**Background**

Quality-control laboratories in drug companies must show how fast each batch of tablets dissolves. By hand, one analyst is tied to eight vessels for hours. We need an automated eight-place tablet dissolution tester for our laboratory catalogue. It drops the doses, stirs, and draws and returns samples. It stands between instruments the laboratory buys separately: a spectrophotometer with pump, and a sampling station.

**Goals**

- Eight one-litre vessels (101 mm bore, 168 mm deep) with paddles, to USP <711>, Apparatus 2, up to 250 rpm.
- Medium at 37 °C within 45 minutes from 20 °C.
- Tablets up to 20 mm long, each released within 1 s of command.
- Samples from midway between paddle and liquid surface, for 500 to 1,000 ml of medium.
- Opens under power within 25 s, leaving 140 mm clear above the vessels. Any one vessel can also be opened alone.
- Everything that touches dose or medium comes off for washing with the housing closed.

**Constraints**

- 500 a year; factory cost up to €6,000 without the neighbouring instruments.
- Bench space 750 mm wide and 650 mm deep, leads excepted; height 1,100 mm when open.
- Dry mass up to 75 kg, water heating included.
- Carries 250 N of medium and bath water.
- 230 V mains; 150 W supply for everything but water heating.
- IEC 61010-1: no powered movement may press on a hand with more than 150 N.
- Indoor laboratory, 15 to 30 °C, with splashes and vapour of dilute acid.
- Sample lines are 1.6 mm outside. Each neighbour is commanded through a DE-9 serial port.
- The maker has general machining, sheet-metal, fabrication and assembly shops. Its regular suppliers cover castings, forgings, extrusions, plastics and rubber, printed parts, glass, springs, finishing, electronics and catalogue components.

The designer's answer:

## What eight wet vessels ask for

The paddle must stand 25 mm above the vessel's floor and within 2 mm of its axis, so its bottom edge runs 146 mm below the collar's top. The 140 mm of access comes on top of that. I take 310 mm of travel, which leaves 164 mm.

The vessel plate carries 250 N. Across the 566 mm between the front posts that is 250 × 566 / 8 = 17.7 N m. Through two vessel holes, 356 × 12 mm of aluminium remains, stressed to about 2 MPa.

## Layout

| Choice | Taken | Alternative | Why it loses |
|---|---|---|---|
| Vessels | two rows of four, 140 mm apart | one row | 7 × 140 + 121 = 1,101 mm, against 750 |
| Opening | head rises | bath moves | about 380 N with water, plate, glass and bath, against 320 N; full vessels and hoses would travel |
| Lift | Tr16 × 4 screw | ball screw | runs back under the head, so needs a brake |
| Stirring | one motor, one belt | eight gearmotors | eight encoders and drivers strain the cost, and eight speeds need calibrating |
| Dosing | a solenoid in each dose cup | one bar per row | ties the covers together, so none opens alone |

Base and vessel plate are 12 mm aluminium. In steel they would add about 31 kg and break the mass limit.

## Lifting the head without crushing a hand

Four 20 mm chromed rods run in ball bushings inside the rear columns; the screw jack stands between them. I estimate the head at 320 N, centred 110 mm ahead of the jack: 35 N m. With bushings 72 mm apart, each carries 35 / (4 × 0.072) = 122 N. At full height each rod still reaches 2 mm below its lower bushing.

The jack's inner tube is not fastened down. Its pin sits in open slots, and a spring pushes up with 16 N/mm × 14 mm = 224 N. About 100 N of head weight keeps the tube seated. An obstacle that takes this 100 N lets the tube rise; 2.5 mm later, at 140 N, a switch cuts the downward drive. The jack cannot pull the head down.

| Axis | Needed | Available |
|---|---|---|
| Lift | 320 N + about 20 N drag | 400 N, set by the upward current limit; the motor could give 550 N at 2.4 A: 1 N m, 4 mm lead, 35 % efficiency; and 730 N at 3.2 A |
| Spindles | about 0.5 N m, mostly seals (0.03 N m assumed for each of 16 bearings) | 1.2 N m at 300 rpm |
| Manifold | 11 N + friction | 50 N, stalls under 90 N |
| Dose gate | under 0.001 N m | 0.005 N m |

In the rods, 8.8 N m each gives 11 MPa.

## Eight paddles on centre

Equal 28-tooth pulleys give all eight spindles the motor's speed. Four idlers press on the belt's back, and the motor slides in slots to tension it.

Each hollow spindle turns in two 6003 bearings 60 mm apart. The 9.525 mm shaft is guided in 9.6 mm bores at both ends of the 174 mm spindle, so its play moves the paddle less than 0.2 mm. Collar and locking ring sit above the hood, where drive and height are set.

The front spindles overhang the front rods by 275 mm. Two 8 × 45 mm side ribs add 121,500 mm⁴ to the 10 mm head plate's own 42,400. I still expect the paddles to lean about 0.6 mm rearward. The head therefore floats 0.75 mm each way on its rods until it is centred over the vessels and tightened.

## Doses in, samples out

Each cover hangs with its dose cup on a post that slides 122 mm by hand. The tablet waits in a 23 mm well on a gate that swings 90 degrees.

A comb lowers sixteen cannulas and eight temperature probes only when needed, since tubes left in the medium disturb the flow. With 1,000 ml the sampling point lies 75 mm below the parked position; with 500 ml, 106 mm. The stroke is 120 mm. The comb dips only when eight cover switches and the lift's bottom switch agree.

## Water

A clear bath hangs under the vessel plate, and a 1,400 W heater-circulator stands behind it. Warming 25 kg by 17 °C takes 25 × 4,186 × 17 / 1,400 = 1,270 s, or 21 minutes before losses. With the vessels and the bath's probe out, its 318 mm flange slides sideways through the 321 mm between post and leg.

## Materials and processes

| Pieces | Material | Process and what it asks |
|---|---|---|
| Base, vessel and head plates | 6061 | milled; related seats cut in one set-up |
| Legs, sleeves, spindle housings | 6061 | turned; in sleeves and housings, one bore for both bearings |
| Posts, spindles, idler studs | 303 | turned; spindle seats ground |
| Lift rods | hardened steel | ground, chromed |
| Shafts, paddles, cannulas | 316 | turned, laser cut, welded or cut from tube |
| Bath | PETG | thermoformed; 3° draft, round corners |
| Fascia | flame-retardant ABS | pressure formed |
| Covers | PPSU | injection moulded; 4,000 a year pay for the mould |
| Cups, gates, collar rings | ABS | injection moulded; cups and rings with draft |
| Hood, brackets, guards | 5052 | laser cut and bent; the hood's cut edges brushed by hand |
| Guide tubes, caps, idlers | acetal | turned; runs dry |

At 500 a year, forming the large bath and fascia avoids two large injection moulds.

Bought: motors, bearings, belt, pulleys, lead screws, solenoids, glass, heater, screen, 24 V supply, switches and fittings.

## Wiring and stopping

Mains enters at the head's left rear and feeds only the 150 W supply. The stop button drops two relays in series that feed every drive and gate. Head plate, back plate and hood have their own earth leads. Sheet guards keep the dose modules' leads off the belt. The sample lines have 700 mm free between two foam-lined clips that stand at most 515 mm apart. Two rings on each line, 700 mm apart and inked in the colour of its vessel's sample union, show where to clip it after washing and which vessel it serves.

## Building and washing

Posts, legs and jack foot go on the base, then the vessel plate, sleeves, bath and bushings. The head is built separately and lowered onto its rods. With it landed and centred by mandrels in two vessel seats, the rod screws and then the jack screws are tightened. Manifold, covers, boards, fascia and shafts follow, then the hood, and the paddles last. The short bracket and sheet screws take threadlocker.

For washing, one screw frees a cover. The cup then slides off its post once its plug is pulled. Paddles unscrew, and cannulas come out from below. The sample lines' clips open by hand, and the lines are pulled off at both ends.

## Check against the brief

| Target | Verdict |
|---|---|
| Bench space | met: 660 × 585 mm over hose fittings and round plugs, against 750 × 650 mm |
| Height 1,100 mm | met: 993 mm |
| Mass 75 kg | met: about 64 kg with heater, summed from volumes and catalogue weights |
| 250 N carried | plate met, about 2 MPa against a yield of about 240 MPa; the bath's flange, which carries the water, to be tested |
| USP geometry | vessel (101 mm bore, 168 mm deep) and paddle (74.5 mm blade, of 74 to 75 mm) sizes met; centring to be tested |
| 250 rpm | met by motor speed, 300 rpm at 1.2 N m; steadiness to be tested |
| 37 °C in 45 min | to be tested; 21 min without losses |
| 20 mm tablets, 1 s | well takes 22 mm; release to be tested |
| Sampling zone | met for 500 to 1,000 ml: 75 to 106 mm of the 120 mm stroke |
| 140 mm access | met: 164 mm at the stop, about 158 mm where the top switch cuts the drive |
| 25 s to open | met: 310 / 20 = 15.5 s |
| One vessel alone | met: each cover slides up 122 mm with its own post |
| Washing, housing closed | met for vessels, covers, cups, gates, paddles, cannulas, probes and sample lines; cable ties would leave the lines to be rinsed in place, so clips that open by hand hold them |
| 150 N on a hand | manifold met: 90 + 11 = 101 N at most; paddles met: 1.4 N m / 0.021 m = 67 N at the blade's lower corners; lift downward to be tested; lift upward to be tested: at 3.2 A the motor would press with 730 − 320 = 410 N on anything above the head, so the lift board's upward current limit is set to 400 N at the screw, on each machine with a force gauge above the head because the 35 % efficiency is a guess; that still lifts the 340 N needed and leaves 400 − 320 = 80 N on a hand. If friction or run-on takes that past 150 N in tests, the jack needs a sprung seat and a load switch for the way up too. Until it is tested, no shelf may hang above the head |
| 230 V, 150 W supply | 230 V met; 150 W met while the head stands still: stirrer 72 + manifold 24 + gates 24 + 5 V rail 5 = 125 W at most, besides a few watts for relays, drive boards and switches. The lift adds 42 W, so the controller must stop the stirrer while the head moves; the model doesn't show that yet |
| Acid splashes and vapour | 316 and PPSU at the medium; coatings, and the gaps round the spindles in the hood, to be tested; the head plate is still drawn bare above the vapour, and must be anodised |
| Room at 15 to 30 °C | to be tested at both ends: warming time at 15 °C, the boards' heat at 30 °C |
| Lines, serial ports | met: 1.6 mm lines; two DE-9 ports, one for the spectrophotometer with its pump, one for the station |
| €6,000, 500 a year | not costed; single stirrer drive and formed bath serve it, but parts and hours must be priced before release |

Weak spots I accept or must settle:

- After the lift's switch trips at 140 N, each millimetre of overrun adds 16 N, so the drive must stop within 0.6 mm. The lift board therefore brings the head down at 5 mm/s, which gives 0.12 s for that, where 20 mm/s would give 0.03 s; closing takes 62 s. The spring is set on each machine with a force gauge under the head.
- A vessel needs 164.5 mm to lift straight out and has at most 164. Its paddle must be unscrewed first, and for the inner rear vessels the paddle in front as well.
- The drain's flange needs flat wall above the floor radius, so about 3.5 litres stay in the bath.
- The lift and stirrer bridges are estimated to reach about 120 °C; that needs a test before boards are ordered.

The lift must be tested, both ways, before the design is released.

design.py (build123d, millimetres) builds the pieces and their assembly, and ends with product, the parts list, where each made piece names the folder of its shop programs. Its other words: bodies: what moves as one, the first standing still; joins: how the copies of a body hold; joints: a tree, each at 0 in the pose drawn; stops: copies that meet at the end of a range; couples: gears, screws, belts and cables; springs: their two ends; cables: drawn only; order: each copy with the way it comes from, and how far; show: about six seconds of the product at work; beside: lies by the product; carries: the load of its use; yearly: how many are made in a year; spec: the ratings, loads, sizes and flows of such a product; drives: what moves each axis; tools: tool points with their payload. Part 1 of 5:

FILE: design.py
"""Eight-place tablet dissolution tester with motorised head, sampling manifold and dose modules
between its bought companions: spectrophotometer, peristaltic pump and sampling station."""

import math
from functools import cache
from typing import NamedTuple

from build123d import *


UP, DOWN, LEFT, RIGHT, FRONT, REAR = (0, 0, 1), (0, 0, -1), (-1, 0, 0), (1, 0, 0), (0, -1, 0), (0, 1, 0)
CUT = Mode.SUBTRACT
EDGE = 0.5  # lead-in chamfer on shaft ends and bores
BREAK = 0.4  # chamfer on the plates' cut edges
SLIP = 0.05  # play of a machined sliding or locating fit, taken off the shaft
DRAFT, CUP_DRAFT, SHUT_OFF = 1, 0.6, 3  # degrees, on mouldings, on their long bores and ribs, and where a mould's halves shut on each other

# ---- stations: two rows of four; a rear station is a front one turned round
PITCH, FRONT_ROW = 140, 100
REAR_ROW, MID_ROW = FRONT_ROW + PITCH, FRONT_ROW + PITCH / 2
COLUMNS = [PITCH * (k - 1.5) for k in range(4)]
CENTRES = [(x, y) for y in (FRONT_ROW, REAR_ROW) for x in COLUMNS]
STATIONS = [Pos(x, y) * Rot(0, 0, 180 * (y == REAR_ROW)) for x, y in CENTRES]

# ---- frame
PLATE_W, PLATE_D, PLATE_T = 620, 580, 12
PLATE_SHOULDER, PLATE_TAIL_W, PLATE_R = 340, 410, 5  # both plates narrow behind the bath
BASE_Z = 34
BASE_TOP = BASE_Z + PLATE_T
POST_D, POST_L = 19, 229
VESSEL_PLATE_Z = BASE_TOP + POST_L
VESSEL_PLATE_TOP = VESSEL_PLATE_Z + PLATE_T
POSTS = [(s * 283, 22) for s in (-1, 1)]
FEET = [(s * x, y) for x, y in ((257, 24), (190, 562)) for s in (-1, 1)]
LEGS = [(s * x, y) for x, y in ((231, 375), (182, 520)) for s in (-1, 1)]
LEG_D, LEG_BORE, LEG_PCD = 45, 27, 36
LEG_THREAD, FINE_PITCH, LEG_THREAD_L = 30, 1.5, 17
SLEEVE_L, SLEEVE_BORE, SLEEVE_SPIGOT_L, SLEEVE_PORT_Z = 201, 23, 26, 69
ROD_D, ROD_L, ROD_RECESS, ROD_FLOAT, ROD_PLAY = 20, 452, 2, 0.75, 0.04  # the play is that before chroming, which brings the rod to g6
ROD_WASHER = (8.4, 16, 1.6)  # ISO 7089 M8
BUSH_D, BUSH_L, BUSH_SEAT_Z, BUSH_END_PLAY = 32, 42, 77, 0.2  # linear ball bushing LM20UU
CAP_H = 14
CAP_THREAD, CAP_SPIGOT, CAP_SOCKET = 36, 10, 15
BUSH_SPACER_BORE, BUSH_SPACER_L = 26, SLEEVE_L - CAP_SPIGOT - BUSH_SEAT_Z - 2 * BUSH_L - BUSH_END_PLAY
STOP_Z = VESSEL_PLATE_TOP + SLEEVE_L + CAP_H  # the head lands on the sleeve caps

# ---- bath and vessels
BATH_W, BATH_D, BATH_H, BATH_Y, BATH_WALL = 556, 314, 184, 177, 5
BATH_R, BATH_FLOOR_R, BATH_DRAFT = 35, 16, 3
FLANGE_W, FLANGE_D, FLANGE_NOTCH = 600, 318, 40  # unscrewed, the bath slides out sideways between a post and a leg, 321 apart
STRIP_W, STRIP_L, STRIP_T, STRIP_X, STRIP_YS = 18, 230, 5, 291, (-100, -35, 35, 100)  # the screws stand clear of the ports
PORT_THREAD, DRAIN_DEPTH, INLET_DEPTH = 20, 150, 40  # depths below the vessel plate
PORT_FLANGE_D, PORT_SEAL_T, PORT_SEAL_GAP, PORT_NOSE, PORT_NUT_H = 32, 2, 1.6, 14, 7
BATH_PROBE = (-110, 312)
LEVEL_X, LEVEL_DEPTHS, LEVEL_MARK = -PITCH, (8, 53, 65), (30, 2, 0.5)  # water levels on the front wall: length, width and depth of a mark
VESSEL_BORE, VESSEL_D, VESSEL_DEPTH, BEAD_D, BEAD_H = 101, 106, 168, 112, 4  # USP <711> one-litre vessel
VESSEL_HOLE, COLLAR_D, COLLAR_T, COLLAR_H, COLLAR_SPIGOT = 112, 121, 2, 9, 8
KNOB_D, KNOB_H, KNOB_FLOOR, KNOB_GAP, KNOB_AT = 15.5, 13.5, 4, COLLAR_T + 0.3, (54, 46)
KNOBS = [(x + s * KNOB_AT[0], y + s * KNOB_AT[1]) for x, y in CENTRES for s in (-1, 1)]
KNOB_STEM, KNOB_R, KNOB_ANGLE = 8.5, math.hypot(*KNOB_AT), math.degrees(math.atan2(KNOB_AT[1], KNOB_AT[0]))
TAB_R, TAB_ARC, TAB_BRIDGE, BRIDGE_ARC, TAB_SLOT = 66.3, (-17, 15), 2, (-13, 12), 1.8  # the arcs count from the knob, in degrees
PIP_R, PIP_ANGLE, DETENT, LUG_R, LUG_ANGLE = 2, 2.2, 0.4, 4, -7
RIM_Z = VESSEL_PLATE_TOP + COLLAR_T + BEAD_H

# ---- head; heights inside it count from the underside of the head plate
LIFT_STROKE, RAISED = 310, 248
HEAD_Z, HEAD_T = STOP_Z + RAISED, 10
HEAD = Pos(0, 0, HEAD_Z)
SHELL_W, SHELL_TOP, SHELL_SKIRT, SHELL_R = 512, 152, 2, 5
CORNER_Y, BOW, SEAM_Y, BACK_Y = 35, 14, 82, 552
FASCIA_WALL, FASCIA_DRAFT, BEVEL_H = 3, 3, 12
SCOOP_W, SCOOP_FLANK, SCOOP_TILT, SCOOP_Y, BROW_Z, BROW_H = 136, 7, 2.5, 27, 120, 10
SCREEN_Z, WINDOW_W, WINDOW_H, WINDOW_R = 69, 122, 92, 3
SCREEN_W, SCREEN_H, SCREEN_T, SCREEN_HOLES = 144, 104, 9, (132, 88)  # 5.7 inch module
GASKET, GASKET_T, GASKET_GAP = (WINDOW_W + 12, WINDOW_H + 9), 3, 2
HOOD_T, BACK_T, SHEET_T, SHEET_R, BRACKET_T, BRACKET_R = 1.5, 3, 2, 2, 3, 4
HOOD_SCREWS_Y, FASCIA_SCREWS_Y, BACK_SCREWS_X = (120, 320, 520), (47, 73), (-225, -75, 75, 225)
INLET_AT, INLET_CUTOUT, INLET_WINDOW, STOP_BUTTON_AT, STOP_BUTTON_D = (505, 90), (28, 48), (33, 53), (400, 35), 16
RIB_T, RIB_L, RIB_H, RIB_Y, RIB_PITCH = 8, 290, 45, 240, 68
RIB_X, RIB_HOLE_YS = SHELL_W / 2 - HOOD_T - 1 - RIB_T / 2, [RIB_PITCH * k for k in range(-2, 3)]
SCREEN = Pos(0, SCOOP_Y, SCREEN_Z) * Rot(90 - SCOOP_TILT, 0, 0)  # the flat of the scoop; its z points at the user

# ---- screw jack in the rear column, inside
JACK = (0, 390)
JACK_FOOT_H, JACK_SOCKET = 51, 46
JACK_FLOOR = JACK_FOOT_H - JACK_SOCKET
PRELOAD_D, PRELOAD_L, PRELOAD_TIP = 10, 25, 2  # the bolt under the spring; heights count from the base's top
SPRING_WIRE, SPRING_D, SPRING_COILS, SPRING_FREE, SPRING_FITTED, SPRING_SEAT_T = 2.3, 16, 7, 40, 26, 2  # 16 N/mm, 220 N as fitted
SPRING_Z = PRELOAD_TIP + SPRING_SEAT_T
JACK_PIN_D, JACK_PIN_L = 6, 60
JACK_PIN_Z = SPRING_Z + SPRING_FITTED + SPRING_SEAT_T + JACK_PIN_D / 2
LOAD_SENSOR_Z, LOAD_SLOT = JACK_PIN_Z - 1, 4
LOAD_BRACKET_X, LOAD_BRACKET_W, LOAD_BRACKET_TOP, LOAD_BRACKET_FOOT = 42, 44, 48, 26
LOAD_BRACKET_HOLES = [(LOAD_BRACKET_X + 19, s * 15) for s in (-1, 1)]
INNER_D, INNER_BORE, INNER_L, INNER_THREAD_L = 22, 17, 389, 12
INNER_Z = BASE_TOP + JACK_FLOOR
OUTER_D, OUTER_BORE, OUTER_L, OUTER_SOCKET = 34, 28, 309, 30
JACK_W, JACK_D, JACK_H, JACK_R, JACK_BEVEL, JACK_BORE = 60, 50, 122, 8, 6, 29
JACK_BOLTS, COTTER_X, COTTER_Z, DOWN_SENSOR_Z = (42, 34), 18.5, -105, -38
OUTER_Z = OUTER_SOCKET - JACK_H - OUTER_L
TUBE_BUSH_D, TUBE_BUSH_L, TUBE_BUSH_FLANGE = 29, 17, 3
LIFT_SCREW_D, LIFT_LEAD, LIFT_SCREW_L, LIFT_NUT_D, LIFT_NUT_L = 16, 4, 375, 27.5, 40  # Tr16 x 4
THRUST, THRUST_NUT_H = (12, 32, 15.9), 7.6  # bearing 3201
LIFT_MOTOR_Z, LIFT_MOTOR_PCD, LIFT_BRACKET_W, LIFT_BRACKET_SPAN, LIFT_BRACKET_FOOT = 48, 35, 50, 66, 24
LIFT_BRACKET_HOLES, LIFT_MOTOR_PILOT = (98, 30), 25

# ---- spindles, inside
BEARING, BEARING_SPAN, LOWER_BEARING_Z = (17, 35, 10), 60, 32  # 6003
UPPER_BEARING_Z = LOWER_BEARING_Z + BEARING_SPAN
PULLEY_Z = UPPER_BEARING_Z + BEARING[2]
HOUSING_D, HOUSING_TOP, HOUSING_SPIGOT, HOUSING_PCD = 45, 109, 26, 37
WAVE_H, CIRCLIP_T, CIRCLIP_GROOVE = 2, 1.5, (37, 1.6)  # DIN 472, 35 x 1.5
SPINDLE_ENDS, SPINDLE_BORE, SPINDLE_BODY = (-12, 162), 9.6, 20
SPINDLE_LAND, SPINDLE_RELIEF, SPINDLE_BUSH_D, SPINDLE_BUSH_L = 28, 12.5, 13, 15
SLINGER_D, SLINGER_H = 44, 11
TEETH, PULLEY_D, GROOVE_R, GROOVE_DEPTH, GROOVE_FLARE, TIP_R = 28, 43.4, 1.65, 2.2, 6, 0.45  # HTD 5M, ISO 13050
HUB_D, HUB_Z, HUB_SCREW_Z, PULLEY_FLANGE_D, PULLEY_FLANGE_Z, TEETH_Z, PULLEY_TOP = 28, 110, 114, 48, 120, 121.5, 133
BELT_W, BELT_T, BELT_Z = 9, 1.5, 122.5
COLLAR_Z, DRIVE_COLLAR_D, DRIVE_COLLAR_H, COLLAR_SCREW_Z = 153, 25, 13, 157.5
LOCK_Z = COLLAR_Z + DRIVE_COLLAR_H
LOCK_D, LOCK_BORE, LOCK_H, LOCK_SLIT, LOCK_SCREW_X, LOCK_SEAT = 22, 9.55, 15, 1, 7.5, 4.5
SHAFT_D, STIRRER_L, SHAFT_L, STUD_L = 9.525, 533, 380, 9  # 3/8 inch
SHAFT_Z, PADDLE_Z = LOCK_Z + LOCK_H - SHAFT_L, LOCK_Z + LOCK_H - STIRRER_L
DRIVE_FLAT, DRIVE_FLAT_L = SHAFT_D / 2 - 0.6, 20  # the paddle's height is set within 8 each way
BLADE_TOP, BLADE_BOTTOM, BLADE_H, BLADE_T, BLADE_R = 74.5, 42, 19, 4, 41.5  # USP apparatus 2 paddle, screwed into the upper shaft

# ---- drive deck
DECK_Z, DECK_T, DECK_W, DECK_TAIL_W, DECK_YS = 102, 6, 88, 62, (112, 236, 360)
DECK_TOP = DECK_Z + DECK_T
IDLERS = [(s * 32, MID_ROW + t * 45) for t in (-1, 1) for s in (-1, 1)]
PILLARS, PILLAR_D = IDLERS + [(s * 20, 350) for s in (-1, 1)], 16
IDLER_D, IDLER_FLANGE_D, IDLER_W, IDLER_BEARING = 28, 33, 11, (8, 22, 7)  # 608
IDLER_Z = BELT_Z + BELT_W / 2
STIR_MOTOR, NEMA23, NEMA23_PILOT, TENSION = (0, 305), 47.14, 38.1, 6
NEMA17, NEMA17_PILOT = 31, 22

# ---- belt guards; the rear one is the front one turned round, and y counts from the face that looks at the hangers
GUARD_Y, GUARD_L, GUARD_TOP, GUARD_T, GUARD_R = 71, 488, 147, 1.5, 1.5
GUARD_FOOT, GUARD_FOOT_W, GUARD_FEET = 19, 80, (-PITCH, 0, PITCH)
GUARD_HOLES = [(x + s * 30, 11) for x in GUARD_FEET for s in (-1, 1)]
GUARD_NOTCH_Z, WING_X, WING_L = 98, 34.5, 30
GUARDS = [Pos(0, GUARD_Y), Pos(0, 2 * MID_ROW - GUARD_Y) * Rot(0, 0, 180)]
CLIP_REACH, CLIP_Z, CLIP_HOLE, CLIP_EYE, GUARD_WAY_Z = 35, 82, 4.8, 4.5, 67

# ---- sampling manifold
DIP, COMB_Z, COMB_T, SPINE_W, FINGER_W = 120, -59, 8, 26, 16
COMB_TOP = COMB_Z + COMB_T
CANNULA_X, CANNULA_PITCH, CANNULA_D, CANNULA_WALL, CANNULA_L, CANNULA_Z = 27, 11, 2, 0.3, 160, -201
PORT_D, PORT_PITCH = 6.35, 0.907  # 1/4-28 UNF
GUIDES, GUIDE_ROD_D = [(s * 147, MID_ROW) for s in (-1, 1)], 10
BLOCK_L, BLOCK_H, BLOCK_SCREWS = 78, 17, 56
GUIDE_D, GUIDE_FLANGE_D, GUIDE_FLANGE_T, GUIDE_SCREWS, DRIVE_TUBE_DROP = 25, 42, 5, 33, 45
GUIDE_TOP = HEAD_T + GUIDE_FLANGE_T
GUIDE_ROD_L = GUIDE_TOP + DIP - COMB_TOP
PUSH_D, PUSH_BORE, PUSH_L, PUSH_END, DIP_LEAD = 12, 9, 152, 7, 8  # Tr8 x 8 with four starts inside
PUSH_Z = COMB_Z - PUSH_END
HOME_SENSOR = (-115, MID_ROW)
TUBE_TAIL_X, LEAD_TAIL_X, TAIL_Y, TAIL_END = 14, -126, 303, 322  # two tails carry the lines and the probe leads out behind the covers
TIE_BORE, TIE_REACH, TIE_Z, TIE_FOOT_T, PLATE_TIE = 10, 12, 10.5, 2, (-70, 480)
COMB_TIES = [(x, TAIL_Y) for x in (TUBE_TAIL_X, LEAD_TAIL_X)]

# ---- dose modules; heights count from the underside of the cover
COVER_Z, COVER_TRAVEL, PUSHED_UP = VESSEL_PLATE_TOP + COLLAR_H - STOP_Z, 122, (1, 5, 6, 7)
COVER_D, COVER_T, DISH_D, DISH_DEPTH, COVER_BOSS_H, COVER_RIB = 124, 2.5, VESSEL_D - 1, 8, 10, 2
COVER_ROOT_R, COVER_CORNER_R = 1, 1.2  # blends at the roots of ribs and bosses, and where they meet each other
HANGER, HANGER_D, HANGER_BORE, HANGER_L, NECK_D, STEM_D = (-25, -41), 13, 3.3, 226, 9, 8
HANGER_BUSH_FLANGE_D, HANGER_BUSH_FLANGE, HANGER_BUSH_NOSE_D, HANGER_BUSH_NOSE, HANGER_BUSH_SCREWS = 32, 3, 17, 12, 25.5
HANGER_BUSH_D, HANGER_BUSH_L, FRICTION_Z = 20, 52, 8.3  # an O-ring inside drags on the hanger
FRICTION_RING, HANGER_RING, RING_SQUEEZE = (12.5, 2), (10.1, 1.6), 0.1  # bore and cord; the hanger's rings are squeezed 9 % when it is parked
GUIDE_FLAT, KEY_PIN_D, KEY_PIN_L, KEY_PIN_Z = 4.5, 3, 12, 14.5  # a pin across the bush bears on a flat of the hanger
STEM_FLAT, STEM_SOCKET_D, STEM_SOCKET_TOP = 3, 13, 12
RING_ZS, LEAD_Z, MODULE_PLUG = (84, 89), 45, (7, 5)
STEM_SOCKET, PLUG_NOSE, PLUG_BODY, OUTLET_Z, OUTLET = (4, 3), 2.4, (5, 8, 4), 33, (2.8, 6, 2)  # the solenoid's plug and its lead's outlet
# With the cover seated, the magnet faces the upper blade of its reed switch, where it acts most: 3 mT against a pull-in of 1 to 1.5. Lifting only weakens it
MAGNET, MAGNET_Z, REED, REED_X = (4, 3), 218, (4, 14), 13.5
CLIP_XS = [x + HANGER[0] + CLIP_REACH * (-1) ** k for k, x in enumerate(COLUMNS)]
GUARD_WAYS = [(a + b) / 2 for a, b in zip(CLIP_XS[::2], CLIP_XS[1::2])]
CUP, CUP_D, CUP_Z, ARM_Z, CUP_TOP, EYE_D = (-52, -34), 29, 9, 60, 66, 15
EYE_TOP = -HANGER_BUSH_NOSE - COVER_Z - COVER_TRAVEL
CHUTE_D, CHUTE_REACH, CHUTE_ANGLE, WELL_TOP, WELL_BACK = 23, 26.5, 37, 22, 23  # takes doses to 22; the bore is narrowest at the well's rim
CHUTE = (CUP[0] + CHUTE_REACH * math.cos(math.radians(CHUTE_ANGLE)), CUP[1] + CHUTE_REACH * math.sin(math.radians(CHUTE_ANGLE)))
SOLENOID_D, SOLENOID_L, GATE_Z, GATE_T, ROTOR_D, ROTOR_FLAT = 24, 40, 5.5, 3, 4, 1.5
CUP_WELL, CUP_WALL, CUP_ROOF, CUP_PLAY, GATE_SLIT, GATE_GRIP = 6.5, 2, 2.5, 0.2, 12, 0.1

# ---- electrics
SUPPLY_AT, SUPPLY_SIZE, SUPPLY_HOLES, SUPPLY_SCREW_SEAT = (-143, 372), (159, 97, 30), 78, 3
EARTHS, HOOD_EARTH, BACK_EARTH, BASE_EARTH, LUG_T = [*((-205 + 18 * k, 485) for k in range(3)), (238, 300)], (330, 110), (-150, 30), (175, 475), 0.8
TOOTHED_T, CONICAL_T = 0.6, 1  # the washers under and over each earth lug, as tightened
INLET_X, INLET_BRACKET_W, INLET_BRACKET_TOP, INLET_BRACKET_FOOT, BOOT_DEPTH = -249.5, 66, 124, 28, 42
INLET_BRACKET_SCREWS = [(INLET_X + 18, INLET_AT[0] + s * 25) for s in (-1, 1)]
TERMINAL_X, TERMINAL_COVER = SUPPLY_AT[0] - 71, (15, 70, 8)
STIFFENER_Y, STIFFENER_L, STIFFENER_FLANGE, STIFFENER_SCREWS_X = 445, 490, 22, (-220, 0, 220)
CABLE_WINDOWS, CABLE_WINDOW, CABLE_WINDOW_R = [(-222, 70), (-60, 70), (28, 70)], (36, 60), 10
STANDOFF_L, BOARD_T, BOARD_MARGIN = 10, 1.6, 5
MAIN_SIZE, CARD_SIZE = (160, 100), (84, 70)
BOARDS = {  # name: size, far face of the sheet that carries it, centre
    "Main board": (MAIN_SIZE, BACK_Y + BACK_T, (-50, 80)),
    "Lift board": (CARD_SIZE, BACK_Y + BACK_T, (95, 80)),
    "Spindle board": (CARD_SIZE, STIFFENER_Y + SHEET_T, (100, 80)),
    "Cannula board": (CARD_SIZE, STIFFENER_Y + SHEET_T, (195, 80)),
    "Temperature board": (CARD_SIZE, STIFFENER_Y + SHEET_T, (-145, 90)),
}
PLUGS = {  # where each cable meets its board
    "Main board": {"power": (-44, 41), "temperature": (-30, 41), "screen": (0, 41), "spindle": (28, 41), "cannula": (56, 41), "stop": (-28, 22),
                   "lift power": (-68, 2), "spindle power": (-56, 2), "cannula power": (-44, 2), **{f"gate {n}": (9 * n - 75, -41) for n in range(1, 9)},
                   "station": (9, -41), "remote": (22, -41), "heater": (40, -41), "lift": (60, -41)},
    "Lift board": {"power": (-20, 27), "motor": (0, 27), "encoder": (21, 27), "bus": (-20, -27), "landed": (-5, -27), "down": (7, -27), "switches": (23, -27)},
    "Spindle board": {"power": (-20, 27), "bus": (14, 27), "motor": (-20, -27), "encoder": (13, -27)},
    "Cannula board": {"power": (-20, 27), "landed": (-3, 27), "bus": (14, 27), "covers": (-24, -27), "motor": (-4, -27), "home": (20, -27)},
    "Temperature board": {"bus": (14, 27), "bath": (-20, 27), "probes": (0, -27)},
}
SOCKETS, SOCKET_THREAD = {"switches": (165, 30), "bath": (195, 30), "heater": (225, 30)}, 12  # three kinds: no plug fits another's socket
SERIALS, SERIAL_CUTOUT, SERIAL_SCREWS = {"station": (220, 70), "remote": (175, 70)}, (20, 11.4), 25  # DE-9, IEC 60807-3 shell E
VENTS, VENT, VENT_R = [(156 + 8 * k, 114) for k in range(11)], (3, 52), 1  # at the far end from the mains
PROBE_WAY, SENSOR_WAY, WAY_D = (-165, 310), (0, 432), 14
SENSOR_D, SENSOR_L, HOME_SENSOR_L, SENSOR_GAP = 8, 30, 50, 0.8

# ---- bought companions, by the middle of their front edge
HEATER_AT, SPECTRO_AT, PUMP_AT, STATION_AT = (0, 420, BASE_TOP), (-544, 45, 0), (-508, 335, 185), (556, -15, 0)
STATION_TURN, CELL_PITCH, CELLS_AT = -4, 14, (-78, 200, 110)

COARSE = {3: 0.5, 4: 0.7, 5: 0.8, 6: 1, 8: 1.25, 10: 1.5}
CLEARANCE = {3: 3.4, 4: 4.5, 5: 5.5, 6: 6.6, 8: 9}
COUNTERBORE = {3: 6, 4: 8, 5: 10, 6: 11}


class Holes(NamedTuple):
    """Like holes: kind is drill, ream, bore, tap, counterbore or countersink; d is the screw's size for the last three."""

    kind: str
    d: float
    at: list
    depth: float
    way: tuple = DOWN
    blind: bool = False
    seat: float = 0
    fine: float = 0

    @property
    def pitch(self):
        return self.fine or COARSE[self.d]

    @property
    def core(self):
        return round((self.d - self.pitch) * 20) / 20

    @property
    def core_depth(self):
        return self.depth + 3 * self.pitch


# ------------------------------------------------------------------ features


def at_z(points, z):
    return [(x, y, z) for x, y in points]


def circle_of(count, pcd, centres=((0, 0),), start=90):
    turns = [math.radians(start + 360 * k / count) for k in range(count)]
    return [(x + pcd / 2 * math.cos(a), y + pcd / 2 * math.sin(a)) for x, y in centres for a in turns]


def corners_of(width, depth, centre=(0, 0)):
    return [(centre[0] + s * width / 2, centre[1] + t * depth / 2) for t in (-1, 1) for s in (-1, 1)]


def pairs_of(span, centres=((0, 0),)):
    return [(x + s * span / 2, y) for x, y in centres for s in (-1, 1)]


def at_stations(x, y):
    return [tuple((station * Pos(x, y)).position)[:2] for station in STATIONS]


def facing(point, way):
    """A place whose z points along way."""
    return Plane(origin=point, z_dir=way).location


def upright(way):
    """A plane through the origin that looks along the level way, with its y up."""
    return Plane((0, 0, 0), x_dir=Vector(UP).cross(way), z_dir=way)


class Rounded(NamedTuple):
    d: float
    z: float
    r: float


def half_section(*corners):
    """The half section of a round piece from its corners: (diameter, z), (diameter, z, chamfer) or Rounded."""
    points, outline = [Vector(c[0] / 2, c[1]) for c in corners], []
    for k, (corner, point) in enumerate(zip(corners, points)):
        neighbours, chamfered = (points[k - 1], points[(k + 1) % len(points)]), len(corner) > 2 and not isinstance(corner, Rounded)
        outline += [point + (n - point).normalized() * corner[2] for n in neighbours] if chamfered else [point]
    with BuildSketch(Plane.XZ) as section:
        with BuildLine():
            Polyline(outline, close=True)
        make_face()
        for corner, point in zip(corners, points):
            if isinstance(corner, Rounded):
                fillet(section.vertices().sort_by_distance(point)[0], corner.r)
    return section.sketch


def ring_section(bore, d, z0, z1, edge=0):
    e = (edge,) if edge else ()
    return half_section((bore, z0, *e * bool(bore)), (d, z0, *e), (d, z1, *e), (bore, z1, *e * bool(bore)))


def peg(d, z0, z1, at=((0, 0),), plane=Plane.XY, taper=0, mode=Mode.ADD):
    """Round bosses or holes, d across at z0."""
    with BuildSketch(plane.offset(z0)) as rounds:
        with Locations(*at):
            Circle(d / 2)
    for face in rounds.sketch.faces():
        extrude(face, abs(z1 - z0), dir=plane.z_dir * math.copysign(1, z1 - z0), taper=taper, mode=mode)


def pad(width, depth, z0, z1, at=((0, 0),), r=0, plane=Plane.XY, mode=Mode.ADD):
    """Rectangular bosses or pockets with corner radius r."""
    with BuildSketch(plane.offset(z0)) as outline:
        with Locations(*at):
            RectangleRounded(width, depth, r) if r else Rectangle(width, depth)
    extrude(outline.sketch, z1 - z0, dir=plane.z_dir, mode=mode)


def drill(*groups):
    for h in groups:
        if h.kind == "tap" and h.blind:
            wall = [(h.d, 0), (h.d, -h.depth), (h.core, -h.depth), (h.core, -h.core_depth), (0, -h.core_depth - 0.3 * h.core)]
        elif h.kind == "counterbore":
            wall = [(COUNTERBORE[h.d], 0), (COUNTERBORE[h.d], -h.seat), (CLEARANCE[h.d], -h.seat), (CLEARANCE[h.d], -h.depth), (0, -h.depth)]
        elif h.kind == "countersink":
            wall = [(2.3 * h.d, 0), (CLEARANCE[h.d], CLEARANCE[h.d] / 2 - 1.15 * h.d), (CLEARANCE[h.d], -h.depth), (0, -h.depth)]
        elif h.kind == "drill" and h.blind:
            wall = [(h.d, 0), (h.d, -h.depth), (0, -h.depth - 0.3 * h.d)]
        elif h.seat:
            wall = [(h.d + 2 * h.seat, 0), (h.d, -h.seat), (h.d, -h.depth), (0, -h.depth)]
        else:
            wall = [(h.d, 0), (h.d, -h.depth), (0, -h.depth)]
        cutter = revolve(half_section((0, 0), *wall), Axis.Z, mode=Mode.PRIVATE)
        with Locations(*[facing(point, -Vector(h.way)) for point in h.at]):
            add(cutter, mode=CUT)


def break_edges(plate):
    """Chamfers the edges of a plate's upper and lower face."""
    levels = plate.faces().filter_by(Plane.XY).sort_by(Axis.Z)
    chamfer(levels[0].edges() + levels[-1].edges(), BREAK)


def bent_strip(line, thickness, radius, plane):
    """The section of bent sheet: line runs along one face, and the metal lies to its left."""
    points = [Vector(p) for p in line]
    ways = [(b - a).normalized() for a, b in zip(points, points[1:])]
    lefts = [Vector(-w.Y, w.X) for w in ways]
    mitres = [lefts[0], *((a + b) / (1 + a.dot(b)) for a, b in zip(lefts, lefts[1:])), lefts[-1]]
    far = [p + m * thickness for p, m in zip(points, mitres)]
    with BuildSketch(plane) as strip:
        with BuildLine():
            Polyline(*points, *far[::-1], close=True)
        make_face()
        for near_corner, far_corner, a, b in zip(points[1:], far[1:], ways, ways[1:]):
            inside, outside = (far_corner, near_corner) if a.cross(b).Z > 0 else (near_corner, far_corner)
            fillet(strip.vertices().sort_by_distance(inside)[0], radius)
            fillet(strip.vertices().sort_by_distance(outside)[0], radius + thickness)
    return strip.sketch


def both_sides(half):
    """A closed outline from its right half, listed front to rear."""
    return [*half, *((-x, y) for x, y in half[::-1])]


# ------------------------------------------------------------------ frame


def plate_outline():
    with BuildSketch() as outline:
        Polygon(*both_sides([(PLATE_W / 2, 0), (PLATE_W / 2, PLATE_SHOULDER), (PLATE_TAIL_W / 2, PLATE_D)]), align=None)
        fillet(outline.vertices(), PLATE_R)
    return outline.sketch


LEG_SCREWS, LEG_SCREW_SEAT, PLUMB_D = circle_of(3, LEG_PCD, [*LEGS, JACK]), 5.5, 6.6
LOAD_BRACKET_SCREWS = [(JACK[0] + x, JACK[1] + y) for x, y in LOAD_BRACKET_HOLES]
BASE_HOLES = [
    Holes("tap", 10, at_z(FEET, 0), PLATE_T, UP),
    Holes("tap", PRELOAD_D, at_z([JACK], 0), PLATE_T, UP),
    Holes("tap", 4, at_z([BASE_EARTH, *LOAD_BRACKET_SCREWS], 0), PLATE_T, UP),
    Holes("countersink", 6, at_z(POSTS, 0), PLATE_T, UP),
    Holes("counterbore", 5, at_z(LEG_SCREWS, 0), PLATE_T, UP, seat=LEG_SCREW_SEAT),
    Holes("drill", PLUMB_D, at_z(CENTRES, 0), PLATE_T, UP),  # plumb marks under the vessels
]
BASE_POCKETS, POCKET_DEPTH, POCKET_R = [(240, 270, (-135, 190)), (240, 270, (135, 190)), (280, 110, (0, 490))], 6, 10
BASE_BREAKS_BELOW = [Holes("drill", d, at_z(at, z), 2 * BREAK, UP, seat=BREAK) for d, at, z in ((COUNTERBORE[5], LEG_SCREWS, 0), (PLUMB_D, CENTRES, POCKET_DEPTH))]
BASE_BREAKS_ABOVE = Holes("drill", PLUMB_D, at_z(CENTRES, PLATE_T), 2 * BREAK, seat=BREAK)


def make_base_plate():
    with BuildPart() as plate:
        extrude(plate_outline(), PLATE_T)
        for width, depth, centre in BASE_POCKETS:
            pad(width, depth, 0, POCKET_DEPTH, [centre], r=POCKET_R, mode=CUT)
        break_edges(plate)
        drill(*BASE_HOLES, *BASE_BREAKS_BELOW, BASE_BREAKS_ABOVE)
    return plate.part


STRIP_SCREWS = [(s * STRIP_X, BATH_Y + y) for s in (-1, 1) for y in STRIP_YS]
VESSEL_PLATE_HOLES = [
    Holes("tap", 4, at_z([*KNOBS, *STRIP_SCREWS, PLATE_TIE], PLATE_T), PLATE_T),
    Holes("countersink", 6, at_z(POSTS, PLATE_T), PLATE_T),
    Holes("tap", 8, at_z([BATH_PROBE], PLATE_T), PLATE_T, fine=1),
    Holes("bore", LEG_THREAD, at_z(LEGS, PLATE_T), PLATE_T, seat=EDGE),
    Holes("bore", OUTER_D + 6, at_z([JACK], PLATE_T), PLATE_T, seat=EDGE),
    Holes("bore", VESSEL_HOLE, at_z(CENTRES, PLATE_T), PLATE_T, seat=EDGE),
]
VESSEL_PLATE_BREAKS = [Holes("bore", d, at_z(at, 0), PLATE_T, UP, seat=BREAK) for d, at in ((OUTER_D + 6, [JACK]), (VESSEL_HOLE, CENTRES))]  # from below


def make_vessel_plate():
    with BuildPart() as plate:
        extrude(plate_outline(), PLATE_T)
        break_edges(plate)
        drill(*VESSEL_PLATE_HOLES, *VESSEL_PLATE_BREAKS)
    return plate.part


def end_taps(m, depth, z0, z1):
    return [Holes("tap", m, [(0, 0, z0)], depth, UP, blind=True), Holes("tap", m, [(0, 0, z1)], depth, DOWN, blind=True)]


POST_HOLES = end_taps(6, 15, 0, POST_L)


def make_front_post():
    with BuildPart() as post:
        revolve(ring_section(0, POST_D, 0, POST_L, EDGE), Axis.Z)
        drill(*POST_HOLES)
    return post.part


LEG_HOLES = Holes("tap", 5, at_z(circle_of(3, LEG_PCD), 0), 15, UP, blind=True)
LEG_CORE = LEG_THREAD - FINE_PITCH


def make_leg():
    thread_end, run_out = POST_L - LEG_THREAD_L, POST_L - LEG_THREAD_L - 5
    with BuildPart() as leg:
        revolve(half_section((LEG_BORE, 0), (LEG_D, 0, EDGE), (LEG_D, POST_L, EDGE), (LEG_THREAD, POST_L, EDGE), (LEG_THREAD, thread_end),
                             (LEG_CORE, thread_end), (LEG_CORE, run_out), (LEG_BORE, run_out)), Axis.Z)
        drill(LEG_HOLES)
    return leg.part


SLEEVE_PORT = Holes("tap", SENSOR_D, [(0, LEG_D / 2, SLEEVE_PORT_Z)], 13, FRONT, fine=1)  # vent, or seat of the top limit switch
SLEEVE_RELIEF = (27.6, -PLATE_T - 1, -PLATE_T + 2)
CAP_CORE, CAP_THREAD_L = CAP_THREAD - FINE_PITCH, CAP_SPIGOT + 1


def make_sleeve():
    """Two ball bushings and their spacer slide into one H7 bore, and are shut in between its shoulder and the cap."""
    relief, thread_top, pilot_end = SLEEVE_RELIEF
    thread_end, run_out = SLEEVE_L - CAP_THREAD_L, SLEEVE_L - CAP_SOCKET
    with BuildPart() as sleeve:
        revolve(half_section((SLEEVE_BORE, -SLEEVE_SPIGOT_L), (LEG_THREAD, -SLEEVE_SPIGOT_L, 1), (LEG_THREAD, thread_top), (relief, thread_top),
                             (relief, pilot_end), (LEG_THREAD - SLIP, pilot_end), (LEG_THREAD - SLIP, 0), (LEG_D, 0, EDGE), (LEG_D, SLEEVE_L, EDGE),
                             (CAP_THREAD, SLEEVE_L, EDGE), (CAP_THREAD, thread_end), (CAP_CORE, thread_end), (CAP_CORE, run_out + 1.5), (BUSH_D, run_out),
                             (BUSH_D, BUSH_SEAT_Z), (SLEEVE_BORE, BUSH_SEAT_Z)), Axis.Z)
        drill(SLEEVE_PORT)
    return sleeve.part


def make_bush_spacer():
    with BuildPart() as spacer:
        revolve(ring_section(BUSH_SPACER_BORE, BUSH_D - 0.2, 0, BUSH_SPACER_L, 0.3), Axis.Z)
    return spacer.part


CAP_BORE, CAP_RELIEF = ROD_D + 0.3, (CAP_THREAD - 2.2, 3)


def make_sleeve_cap():
    """Keeps the bushings in and splashes out, and is the head's lower stop."""
    relief, width = CAP_RELIEF
    with BuildPart() as cap:
        revolve(half_section((CAP_BORE, -CAP_SPIGOT, EDGE), (CAP_THREAD, -CAP_SPIGOT, 1), (CAP_THREAD, -width), (relief, -width), (relief, 0), (LEG_D, 0),
                             (LEG_D, CAP_H, 1), (CAP_BORE, CAP_H, EDGE)), Axis.Z)
    return cap.part


ROD_HOLE = Holes("tap", 8, [(0, 0, ROD_L)], 20, blind=True)


def make_lift_rod():
    with BuildPart() as rod:
        revolve(ring_section(0, ROD_D - ROD_PLAY, 0, ROD_L, 1), Axis.Z)
        drill(ROD_HOLE)
    return rod.part


# ------------------------------------------------------------------ bath and vessels


def bath_body(inset):
    with BuildPart() as body:
        with BuildSketch():
            RectangleRounded(BATH_W - 2 * inset, BATH_D - 2 * inset, BATH_R - inset)
        extrude(amount=inset - BATH_H, taper=BATH_DRAFT)
        fillet(body.faces().sort_by(Axis.Z)[0].edges(), BATH_FLOOR_R - inset)
    return body.part


def bath_port(side, depth):
    """The outer face of an end wall at that depth; z points out of the bath."""
    lean = math.radians(BATH_DRAFT)
    return Plane((side * (BATH_W / 2 - depth * math.tan(lean)), 0, -depth), x_dir=(0, side, 0), z_dir=(side * math.cos(lean), 0, -math.sin(lean)))


BATH_PORTS = [bath_port(-1, DRAIN_DEPTH), bath_port(1, INLET_DEPTH)]
BATH_PORT_HOLES = [Holes("drill", PORT_THREAD + 1, [tuple(p.origin)], BATH_WALL + 1, tuple(-p.z_dir)) for p in BATH_PORTS]
BATH_HOLES = Holes("drill", 5, [(x, y - BATH_Y, 0) for x, y in STRIP_SCREWS], BATH_WALL)


def bath_flange():
    """The front corners are cut back to clear the posts."""
    w, d = FLANGE_W / 2, FLANGE_D / 2
    with BuildSketch() as flange:
        Polygon(*both_sides([(w - FLANGE_NOTCH, -d), (w, FLANGE_NOTCH - d), (w, d)]), align=None)
    return flange.sketch


def level_floor(depth):
    """The y of the floor of a level mark at that depth."""
    return depth * math.tan(math.radians(BATH_DRAFT)) - BATH_D / 2 + LEVEL_MARK[2]


def make_bath():
    with BuildPart() as bath:
        add(bath_body(0))
        extrude(bath_flange(), -BATH_WALL)
        add(bath_body(BATH_WALL), mode=CUT)
        drill(BATH_HOLES, *BATH_PORT_HOLES)
        for depth in LEVEL_DEPTHS:
            with BuildSketch(Plane.XZ.offset(-level_floor(depth))):
                with Locations((LEVEL_X, -depth)):
                    SlotOverall(*LEVEL_MARK[:2])
            extrude(amount=1, mode=CUT)
    return bath.part


def make_bath_strip():
    with BuildPart() as strip:
        pad(STRIP_W, STRIP_L, 0, STRIP_T, r=3)
        peg(5, 0, STRIP_T, [(0, y) for y in STRIP_YS], mode=CUT)
    return strip.part


def drafted(height):
    """What a diameter loses over that height of a moulding."""
    return 2 * height * math.tan(math.radians(DRAFT))


def polar(r, angle):
    return r * math.cos(math.radians(angle)), r * math.sin(math.radians(angle))


def collar_tab():
    """With its knob on x. The stem rides over a pip on a sprung bridge, and then lies between the pip and a stop lug."""
    (tail, nose), (start, end), root, slot_r = TAB_ARC, BRIDGE_ARC, COLLAR_D / 2 - 1, TAB_R - TAB_BRIDGE - TAB_SLOT / 2
    with BuildSketch() as tab:
        with BuildLine():
            Polyline(polar(TAB_R, tail), polar(root, tail - 3), polar(root, 0), polar(root, nose + 6), polar(TAB_R, nose))
            RadiusArc(polar(TAB_R, nose), polar(TAB_R, tail), TAB_R)
        make_face()
        with Locations(polar(KNOB_R - KNOB_STEM / 2 + DETENT - PIP_R, PIP_ANGLE)):
            Circle(PIP_R)
        with Locations(polar(TAB_R + LUG_R - TAB_BRIDGE / 2, LUG_ANGLE)):
            Circle(LUG_R)
        SlotArc(CenterArc((0, 0), slot_r, start, end - start, mode=Mode.PRIVATE), TAB_SLOT, mode=CUT)
    return tab.sketch


def make_lower_ring():
    """Centres the vessel in the plate; an anticlockwise twist takes its two tabs under the knobs, and 15 N at the collar turns them back."""
    spigot, bore = VESSEL_HOLE - 0.3, VESSEL_D + 0.3
    with BuildPart() as ring:
        revolve(half_section((bore + drafted(COLLAR_SPIGOT), -COLLAR_SPIGOT), (spigot - drafted(COLLAR_SPIGOT), -COLLAR_SPIGOT, EDGE), (spigot, 0),
                             (COLLAR_D, 0), (COLLAR_D, COLLAR_T), (bore, COLLAR_T), (bore, 0)), Axis.Z)
        with BuildSketch():
            with PolarLocations(0, 2, KNOB_ANGLE):
                add(collar_tab())
        extrude(amount=COLLAR_T)
    return ring.part


def make_upper_ring():
    top, skirt = COLLAR_H - COLLAR_T, BEAD_D + 2.5
    with BuildPart() as ring:
        revolve(half_section((skirt, 0), (COLLAR_D, 0), Rounded(COLLAR_D - drafted(top), top, 2), (VESSEL_D, top, 1), (VESSEL_D, BEAD_H),
                             Rounded(skirt - drafted(BEAD_H), BEAD_H, 1)), Axis.Z)
    return ring.part


def make_hold_down():
    stem, well = KNOB_STEM, 8
    with BuildPart() as knob:
        revolve(half_section((CLEARANCE[4], 0), (stem, 0), (stem, KNOB_GAP), (KNOB_D, KNOB_GAP), Rounded(KNOB_D - drafted(KNOB_H - KNOB_GAP), KNOB_H, 2),
                             (well + drafted(KNOB_H - KNOB_FLOOR), KNOB_H), Rounded(well, KNOB_FLOOR, 0.45), (CLEARANCE[4], KNOB_FLOOR)), Axis.Z)
    return knob.part


# ------------------------------------------------------------------ screw jack

# The head's 320 N hold the inner tube down on the floor of its foot, against a spring; the ball bushings' drag is 20 N of the 100 N to spare.
# When something under the head takes those 100 N, the tube rises; 2.5 mm later, at 140 N, its pin has left a switch that cuts the downward drive.
JACK_SLOT_W, JACK_SLOT_Z, JACK_SLOT_LEAD_IN = JACK_PIN_D + 0.1, JACK_PIN_Z - 1, 1


def jack_slot():
    """Open at the top, with a lead-in."""
    half, mouth = JACK_SLOT_W / 2, JACK_SLOT_W / 2 + JACK_SLOT_LEAD_IN
    side = [(half, JACK_SLOT_Z), (half, JACK_FOOT_H - 3 * JACK_SLOT_LEAD_IN), (mouth, JACK_FOOT_H), (mouth, JACK_FOOT_H + JACK_SLOT_W)]
    with BuildSketch(Plane.YZ) as slot:
        with BuildLine():
            Polyline(both_sides(side))
            ThreePointArc((-half, JACK_SLOT_Z), (0, JACK_SLOT_Z - half), side[0])
        make_face()
    return slot.sketch


def make_jack_foot():
    """The inner tube's pin drops into its two slots, and takes the screw's torque. The spring passes through its floor."""
    with BuildPart() as foot:
        revolve(half_section((INNER_BORE, 0), (LEG_D, 0, EDGE), (LEG_D, JACK_FOOT_H, EDGE), (INNER_D + 0.2, JACK_FOOT_H, EDGE), (INNER_D + 0.2, JACK_FLOOR),
                             (INNER_BORE, JACK_FLOOR)), Axis.Z)
        extrude(jack_slot(), LEG_D, both=True, mode=CUT)
        drill(LEG_HOLES)
    return foot.part


LOAD_BRACKET_LINE = [(LOAD_BRACKET_X, LOAD_BRACKET_TOP), (LOAD_BRACKET_X, 0), (LOAD_BRACKET_X + LOAD_BRACKET_FOOT, 0)]


def make_sensor_bracket():
    """Holds the load switch in free air, 8 from the foot and facing the end of the jack's pin; the slot sets where it lets go."""
    with BuildPart() as bracket:
        extrude(bent_strip(LOAD_BRACKET_LINE, BRACKET_T, BRACKET_R, Plane.XZ), LOAD_BRACKET_W / 2, both=True)
        with BuildSketch(Plane.YZ.offset(LOAD_BRACKET_X)):
            with Locations((0, LOAD_SENSOR_Z)):
                SlotCenterToCenter(LOAD_SLOT, SENSOR_D + 0.5, rotation=90)
        extrude(amount=BRACKET_T, mode=CUT)
        peg(CLEARANCE[4], 0, BRACKET_T, LOAD_BRACKET_HOLES, mode=CUT)
    return bracket.part


def make_jack_spring():
    with BuildPart() as spring:
        revolve(ring_section(SPRING_D - 2 * SPRING_WIRE, SPRING_D, 0, SPRING_FITTED), Axis.Z)
    return spring.part


INNER_PIN = Holes("ream", JACK_PIN_D, [(INNER_D / 2, 0, JACK_PIN_Z - JACK_FLOOR)], INNER_D, LEFT)


def make_inner_tube():
    with BuildPart() as tube:
        revolve(half_section((INNER_BORE, 0), (INNER_D, 0, EDGE), (INNER_D, INNER_L, 1), (INNER_BORE, INNER_L)), Axis.Z)
        drill(INNER_PIN)
    return tube.part


COTTER_GROOVE = (OUTER_D - 2.4, COTTER_Z - OUTER_Z - 2.1, COTTER_Z - OUTER_Z + 2.1)


def make_outer_tube():
    root, low, high = COTTER_GROOVE
    with BuildPart() as tube:
        revolve(half_section((TUBE_BUSH_D, 0, EDGE), (OUTER_D, 0, EDGE), (OUTER_D, low), (root, low), (root, high), (OUTER_D, high), (OUTER_D, OUTER_L, EDGE),
                             (OUTER_BORE, OUTER_L), (OUTER_BORE, TUBE_BUSH_L + 1), (TUBE_BUSH_D, TUBE_BUSH_L + 1)), Axis.Z)
    return tube.part


def make_tube_bush():
    """Guides the inner tube, and meets the lift nut at the top of the stroke."""
    bore, seat = INNER_D + 0.3, TUBE_BUSH_D + 0.09
    with BuildPart() as bush:
        revolve(half_section((bore, -TUBE_BUSH_FLANGE, EDGE), (OUTER_D, -TUBE_BUSH_FLANGE, EDGE), (OUTER_D, 0), (seat, 0), (seat, TUBE_BUSH_L, EDGE),
                             (bore, TUBE_BUSH_L, EDGE)), Axis.Z)
    return bush.part


COTTER_SEAT = 5
JACK_TOP_HOLES = [Holes("tap", 5, at_z(corners_of(*JACK_BOLTS), 0), 12, blind=True), Holes("bore", THRUST[1], [(0, 0, 0)], THRUST[2], blind=True, seat=EDGE)]
JACK_SOCKET_HOLE = Holes("bore", OUTER_D + 0.2, [(0, 0, -JACK_H)], OUTER_SOCKET, UP, blind=True, seat=EDGE)
JACK_SIDE_HOLES = [  # two screws pass through a groove in the outer tube, and keep it in
    Holes("counterbore", 5, [(s * COTTER_X, -JACK_D / 2, COTTER_Z) for s in (-1, 1)], 33, REAR, blind=True, seat=COTTER_SEAT),
    Holes("tap", 5, [(s * COTTER_X, JACK_D / 2, COTTER_Z) for s in (-1, 1)], JACK_D - 33, FRONT),
    Holes("tap", SENSOR_D, [(0, JACK_D / 2, DOWN_SENSOR_Z)], 12, FRONT, fine=1),
]


def make_jack_housing():
    with BuildPart() as housing:
        pad(JACK_W, JACK_D, -JACK_H, 0, r=JACK_R)
        chamfer(housing.faces().sort_by(Axis.Z)[0].edges(), JACK_BEVEL)
        peg(JACK_BORE, -JACK_H, 0, mode=CUT)
        drill(*JACK_TOP_HOLES, JACK_SOCKET_HOLE, *JACK_SIDE_HOLES)
    return housing.part


_SPAN, _TOE, _SEAT = LIFT_BRACKET_SPAN / 2, LIFT_BRACKET_SPAN / 2 + LIFT_BRACKET_FOOT, LIFT_MOTOR_Z - HEAD_T - BRACKET_T
LIFT_BRACKET_LINE = [(-_TOE, 0), (-_SPAN, 0), (-_SPAN, _SEAT), (_SPAN, _SEAT), (_SPAN, 0), (_TOE, 0)]
LIFT_MOTOR_SCREWS = circle_of(4, LIFT_MOTOR_PCD, start=45)


def make_lift_bracket():
    with BuildPart() as bracket:
        extrude(bent_strip(LIFT_BRACKET_LINE, BRACKET_T, BRACKET_R, Plane.XZ), LIFT_BRACKET_W / 2, both=True)
        peg(LIFT_MOTOR_PILOT + 0.5, 0, LIFT_MOTOR_Z, mode=CUT)
        peg(CLEARANCE[4], 0, LIFT_MOTOR_Z, LIFT_MOTOR_SCREWS + corners_of(*LIFT_BRACKET_HOLES), mode=CUT)
    return bracket.part


# ------------------------------------------------------------------ head plate and shell

_LEAN = math.tan(math.radians(FASCIA_DRAFT))


def fascia_side(y, inset=0):
    return SHELL_W / 2 - inset - (SEAM_Y - y) * _LEAN


HOUSING_SCREWS, SCREW_SEAT = [p for spot in circle_of(3, HOUSING_PCD) for p in at_stations(*spot)], 4.5
TUBES = [*GUIDES, (0, MID_ROW)]
SCREEN_FOOT_SCREWS = pairs_of(36, [(0, 56)])

STIFFENER_SCREWS = [(x, STIFFENER_Y + 14) for x in STIFFENER_SCREWS_X]
BUSH_SCREWS = [p for s in (-1, 1) for p in at_stations(HANGER[0], HANGER[1] + s * HANGER_BUSH_SCREWS / 2)]
REEDS = at_stations(HANGER[0] + REED_X, HANGER[1])
RIB_SCREWS = [(s * RIB_X, RIB_Y + y) for s in (-1, 1) for y in RIB_HOLE_YS]
GUARD_SCREWS = [tuple((guard * Pos(*at)).position)[:2] for guard in GUARDS for at in GUARD_HOLES]
HEAD_HOLES = [
    Holes("counterbore", 3, at_z(pairs_of(SUPPLY_HOLES, [SUPPLY_AT]), 0), HEAD_T, UP, seat=SUPPLY_SCREW_SEAT),
    Holes("counterbore", 4, at_z(HOUSING_SCREWS, 0), HEAD_T, UP, seat=SCREW_SEAT),
    Holes("counterbore", 5, at_z(PILLARS, 0), HEAD_T, UP, seat=SCREW_SEAT),
    Holes("drill", CLEARANCE[5], at_z(corners_of(*JACK_BOLTS, JACK), 0), HEAD_T, UP),
    Holes("drill", 8 + 2 * ROD_FLOAT, at_z(LEGS, 0), HEAD_T, UP),
    Holes("drill", WAY_D, at_z([PROBE_WAY, SENSOR_WAY], 0), HEAD_T, UP, seat=1),
    Holes("tap", 3, at_z(pairs_of(GUIDE_SCREWS, TUBES) + BUSH_SCREWS, 0), HEAD_T, UP),
    Holes("drill", REED[0] + 0.1, at_z(REEDS, 0), HEAD_T, UP),
    Holes("tap", 4, at_z(corners_of(*LIFT_BRACKET_HOLES, JACK) + SCREEN_FOOT_SCREWS + STIFFENER_SCREWS + INLET_BRACKET_SCREWS + EARTHS, 0), HEAD_T, UP),
    Holes("tap", 4, at_z(RIB_SCREWS + GUARD_SCREWS, 0), HEAD_T, UP),
    Holes("tap", SENSOR_D, at_z([HOME_SENSOR], 0), HEAD_T, UP, fine=1),
    Holes("bore", HANGER_BUSH_D, at_z(at_stations(*HANGER), 0), HEAD_T, UP, seat=0.3),
    Holes("bore", ROD_D + 2 * ROD_FLOAT, at_z(LEGS, 0), ROD_RECESS, UP, blind=True, seat=EDGE),  # the head floats on its rods until it is centred over the vessels
    Holes("bore", GUIDE_D, at_z(TUBES, 0), HEAD_T, UP, seat=EDGE),
    Holes("bore", HOUSING_SPIGOT, at_z([*CENTRES, JACK], 0), HEAD_T, UP, seat=EDGE),
]
_INWARD = [(-s * math.cos(math.atan(_LEAN)), math.sin(math.atan(_LEAN)), 0) for s in (-1, 1)]
FASCIA_TAPS = [Holes("tap", 3, [(s * fascia_side(y, FASCIA_WALL), y, HEAD_T / 2) for y in FASCIA_SCREWS_Y], 6, way, blind=True) for s, way in zip((-1, 1), _INWARD)]
HOOD_TAPS = [Holes("tap", 3, [(s * (SHELL_W / 2 - HOOD_T), y, HEAD_T / 2) for y in HOOD_SCREWS_Y], 8, (-s, 0, 0), blind=True) for s in (-1, 1)]
BACK_TAPS = Holes("tap", 4, [(x, BACK_Y, HEAD_T / 2) for x in BACK_SCREWS_X], 9, FRONT, blind=True)


def head_outline():
    nose, step = CORNER_Y + FASCIA_WALL + 1, SEAM_Y + 1
    side = [(fascia_side(nose, FASCIA_WALL), nose), (fascia_side(step, FASCIA_WALL), step), (SHELL_W / 2 - HOOD_T, step + 10), (SHELL_W / 2 - HOOD_T, BACK_Y)]
    with BuildSketch() as outline:
        with BuildLine():
            Polyline(both_sides(side))
            ThreePointArc((-side[0][0], nose), (0, SCOOP_Y + 1.5), side[0])
        make_face()
        fillet(outline.vertices().group_by(Axis.Y)[0], 3)
    return outline.sketch


def make_head_plate():
    with BuildPart() as plate:
        extrude(head_outline(), HEAD_T)
        drill(*HEAD_HOLES, *FASCIA_TAPS, *HOOD_TAPS, BACK_TAPS)
    return plate.part


RIB_HOLES = Holes("drill", CLEARANCE[4], [(0, y, RIB_H) for y in RIB_HOLE_YS], RIB_H)


def make_side_rib():
    """Carries the spindles' overhang back to a front lift rod. The belt guards stiffen the plate from rib to rib."""
    with BuildPart() as side_rib:
        pad(RIB_T, RIB_L, 0, RIB_H)
        drill(RIB_HOLES)
    return side_rib.part


def fascia_body(inset, past=0):
    """The fascia as a solid, inset from its outside: bowed in plan, bevelled along the top, scooped round the screen."""
    rear, low = SEAM_Y + past, -SHELL_SKIRT - past
    crown, corner = CORNER_Y - BOW + inset, CORNER_Y + inset
    roof = lambda y: SHELL_TOP - inset - (SEAM_Y - y) * _LEAN
    bevel_y, bevel_drop = CORNER_Y + 4 + inset / 4, inset / 2
    with BuildPart() as body:
        with BuildSketch(Plane.XY.offset(low)):
            with BuildLine():
                Polyline(both_sides([(fascia_side(corner, inset), corner), (fascia_side(rear, inset), rear)]))
                ThreePointArc((-fascia_side(corner, inset), corner), (0, crown), (fascia_side(corner, inset), corner))
            make_face()
        extrude(amount=2 * SHELL_TOP)
        with BuildSketch(Plane.YZ) as profile:
            with BuildLine():
                Polyline((0, low), (rear, low), (rear, roof(rear)), (bevel_y, roof(bevel_y)), (crown - 1, roof(bevel_y) - BEVEL_H + bevel_drop),
                         (0, roof(bevel_y) - BEVEL_H + bevel_drop), close=True)
            make_face()
        extrude(amount=SHELL_W, both=True, mode=Mode.INTERSECT)
        fillet([e for e in body.edges() if e.center().Y < rear - 1 and e.center().Z > low + 1], SHELL_R - inset)
        add(scoop(inset), mode=CUT)
    return body.part


def scoop(inset):
    flat, wing = SCOOP_W / 2 + inset * math.tan(math.radians(SCOOP_FLANK / 2)), 100
    brow, rise = BROW_Z - SCREEN_Z + inset / 3, wing * math.tan(math.radians(SCOOP_FLANK))
    with BuildPart() as dish:
        with BuildSketch(Plane.XZ):
            Polygon(*both_sides([(flat, -inset), (flat + wing, rise - inset)]), align=None)
        extrude(amount=SHELL_TOP, both=True)
        split(bisect_by=Plane((0, brow, -inset), z_dir=(0, 8, -BROW_H)), keep=Keep.BOTTOM)
    return SCREEN * dish.part


FASCIA_HOLES = [Holes("countersink", 3, [tuple(Vector(p) - Vector(h.way) * FASCIA_WALL) for p in h.at], FASCIA_WALL + 0.5, h.way) for h in FASCIA_TAPS]


def make_fascia():
    with BuildPart() as fascia:
        add(fascia_body(0))
        add(fascia_body(FASCIA_WALL, past=5), mode=CUT)
        pad(WINDOW_W, WINDOW_H, -SEAM_Y, 0, [(0, SCREEN_Z)], r=WINDOW_R, plane=Plane.XZ, mode=CUT)
        drill(*FASCIA_HOLES)
    return fascia.part


_HALF, _ROOF = SHELL_W / 2 - HOOD_T, SHELL_TOP - HOOD_T
HOOD_LINE, HOOD_YS = [(-_HALF, -SHELL_SKIRT), (-_HALF, _ROOF), (_HALF, _ROOF), (_HALF, -SHELL_SKIRT)], (SEAM_Y + 0.6, BACK_Y + BACK_T)
HOOD_STUD_HOLE = Holes("drill", 4, [(SHELL_W / 2, *HOOD_EARTH)], HOOD_T + 0.5, LEFT)


def make_hood():
    """Lifts off over the shafts and their collars, once the cord is out of the inlet, which stays behind on its bracket."""
    with BuildPart() as hood:
        extrude(bent_strip(HOOD_LINE, HOOD_T, SHELL_R - HOOD_T, Plane.XZ.offset(-HOOD_YS[0])), HOOD_YS[1] - HOOD_YS[0], dir=REAR)
        peg(DRIVE_COLLAR_D + 2, _ROOF, SHELL_TOP, CENTRES, mode=CUT)
        peg(4, -SHELL_W, SHELL_W, [(y, HEAD_T / 2) for y in HOOD_SCREWS_Y], Plane.YZ, mode=CUT)
        pad(*INLET_WINDOW, -SHELL_W, -_HALF, [INLET_AT], r=2, plane=Plane.YZ, mode=CUT)
        peg(STOP_BUTTON_D + 0.3, -SHELL_W, -_HALF, [STOP_BUTTON_AT], Plane.YZ, mode=CUT)
        drill(HOOD_STUD_HOLE)
    return hood.part


INLET_BRACKET_LINE = [(INLET_X, INLET_BRACKET_TOP), (INLET_X, HEAD_T), (INLET_X + INLET_BRACKET_FOOT, HEAD_T)]
INLET_BRACKET_PLANE = Plane.XZ.offset(-INLET_AT[0])


def make_inlet_bracket():
    with BuildPart() as bracket:
        extrude(bent_strip(INLET_BRACKET_LINE, BRACKET_T, BRACKET_R, INLET_BRACKET_PLANE), INLET_BRACKET_W / 2, both=True)
        pad(*INLET_CUTOUT, INLET_X, INLET_X + BRACKET_T, [INLET_AT], r=1, plane=Plane.YZ, mode=CUT)
        peg(CLEARANCE[4], HEAD_T, HEAD_T + BRACKET_T, INLET_BRACKET_SCREWS, mode=CUT)
    return bracket.part


def board_holes(name):
    (width, height), _, centre = BOARDS[name]
    return corners_of(width - 2 * BOARD_MARGIN, height - 2 * BOARD_MARGIN, centre)


BACK_BOARDS, STIFFENER_BOARDS, STANDOFF_D = list(BOARDS)[:2], list(BOARDS)[2:], 4.2
BACK_PLATE_HOLES = [
    Holes("drill", STANDOFF_D, at_z([p for name in BACK_BOARDS for p in board_holes(name)], BACK_T), BACK_T + 0.5),
    Holes("drill", 4, at_z([BACK_EARTH], BACK_T), BACK_T + 0.5),
    Holes("tap", 3, at_z(pairs_of(SERIAL_SCREWS, SERIALS.values()), BACK_T), BACK_T),
]
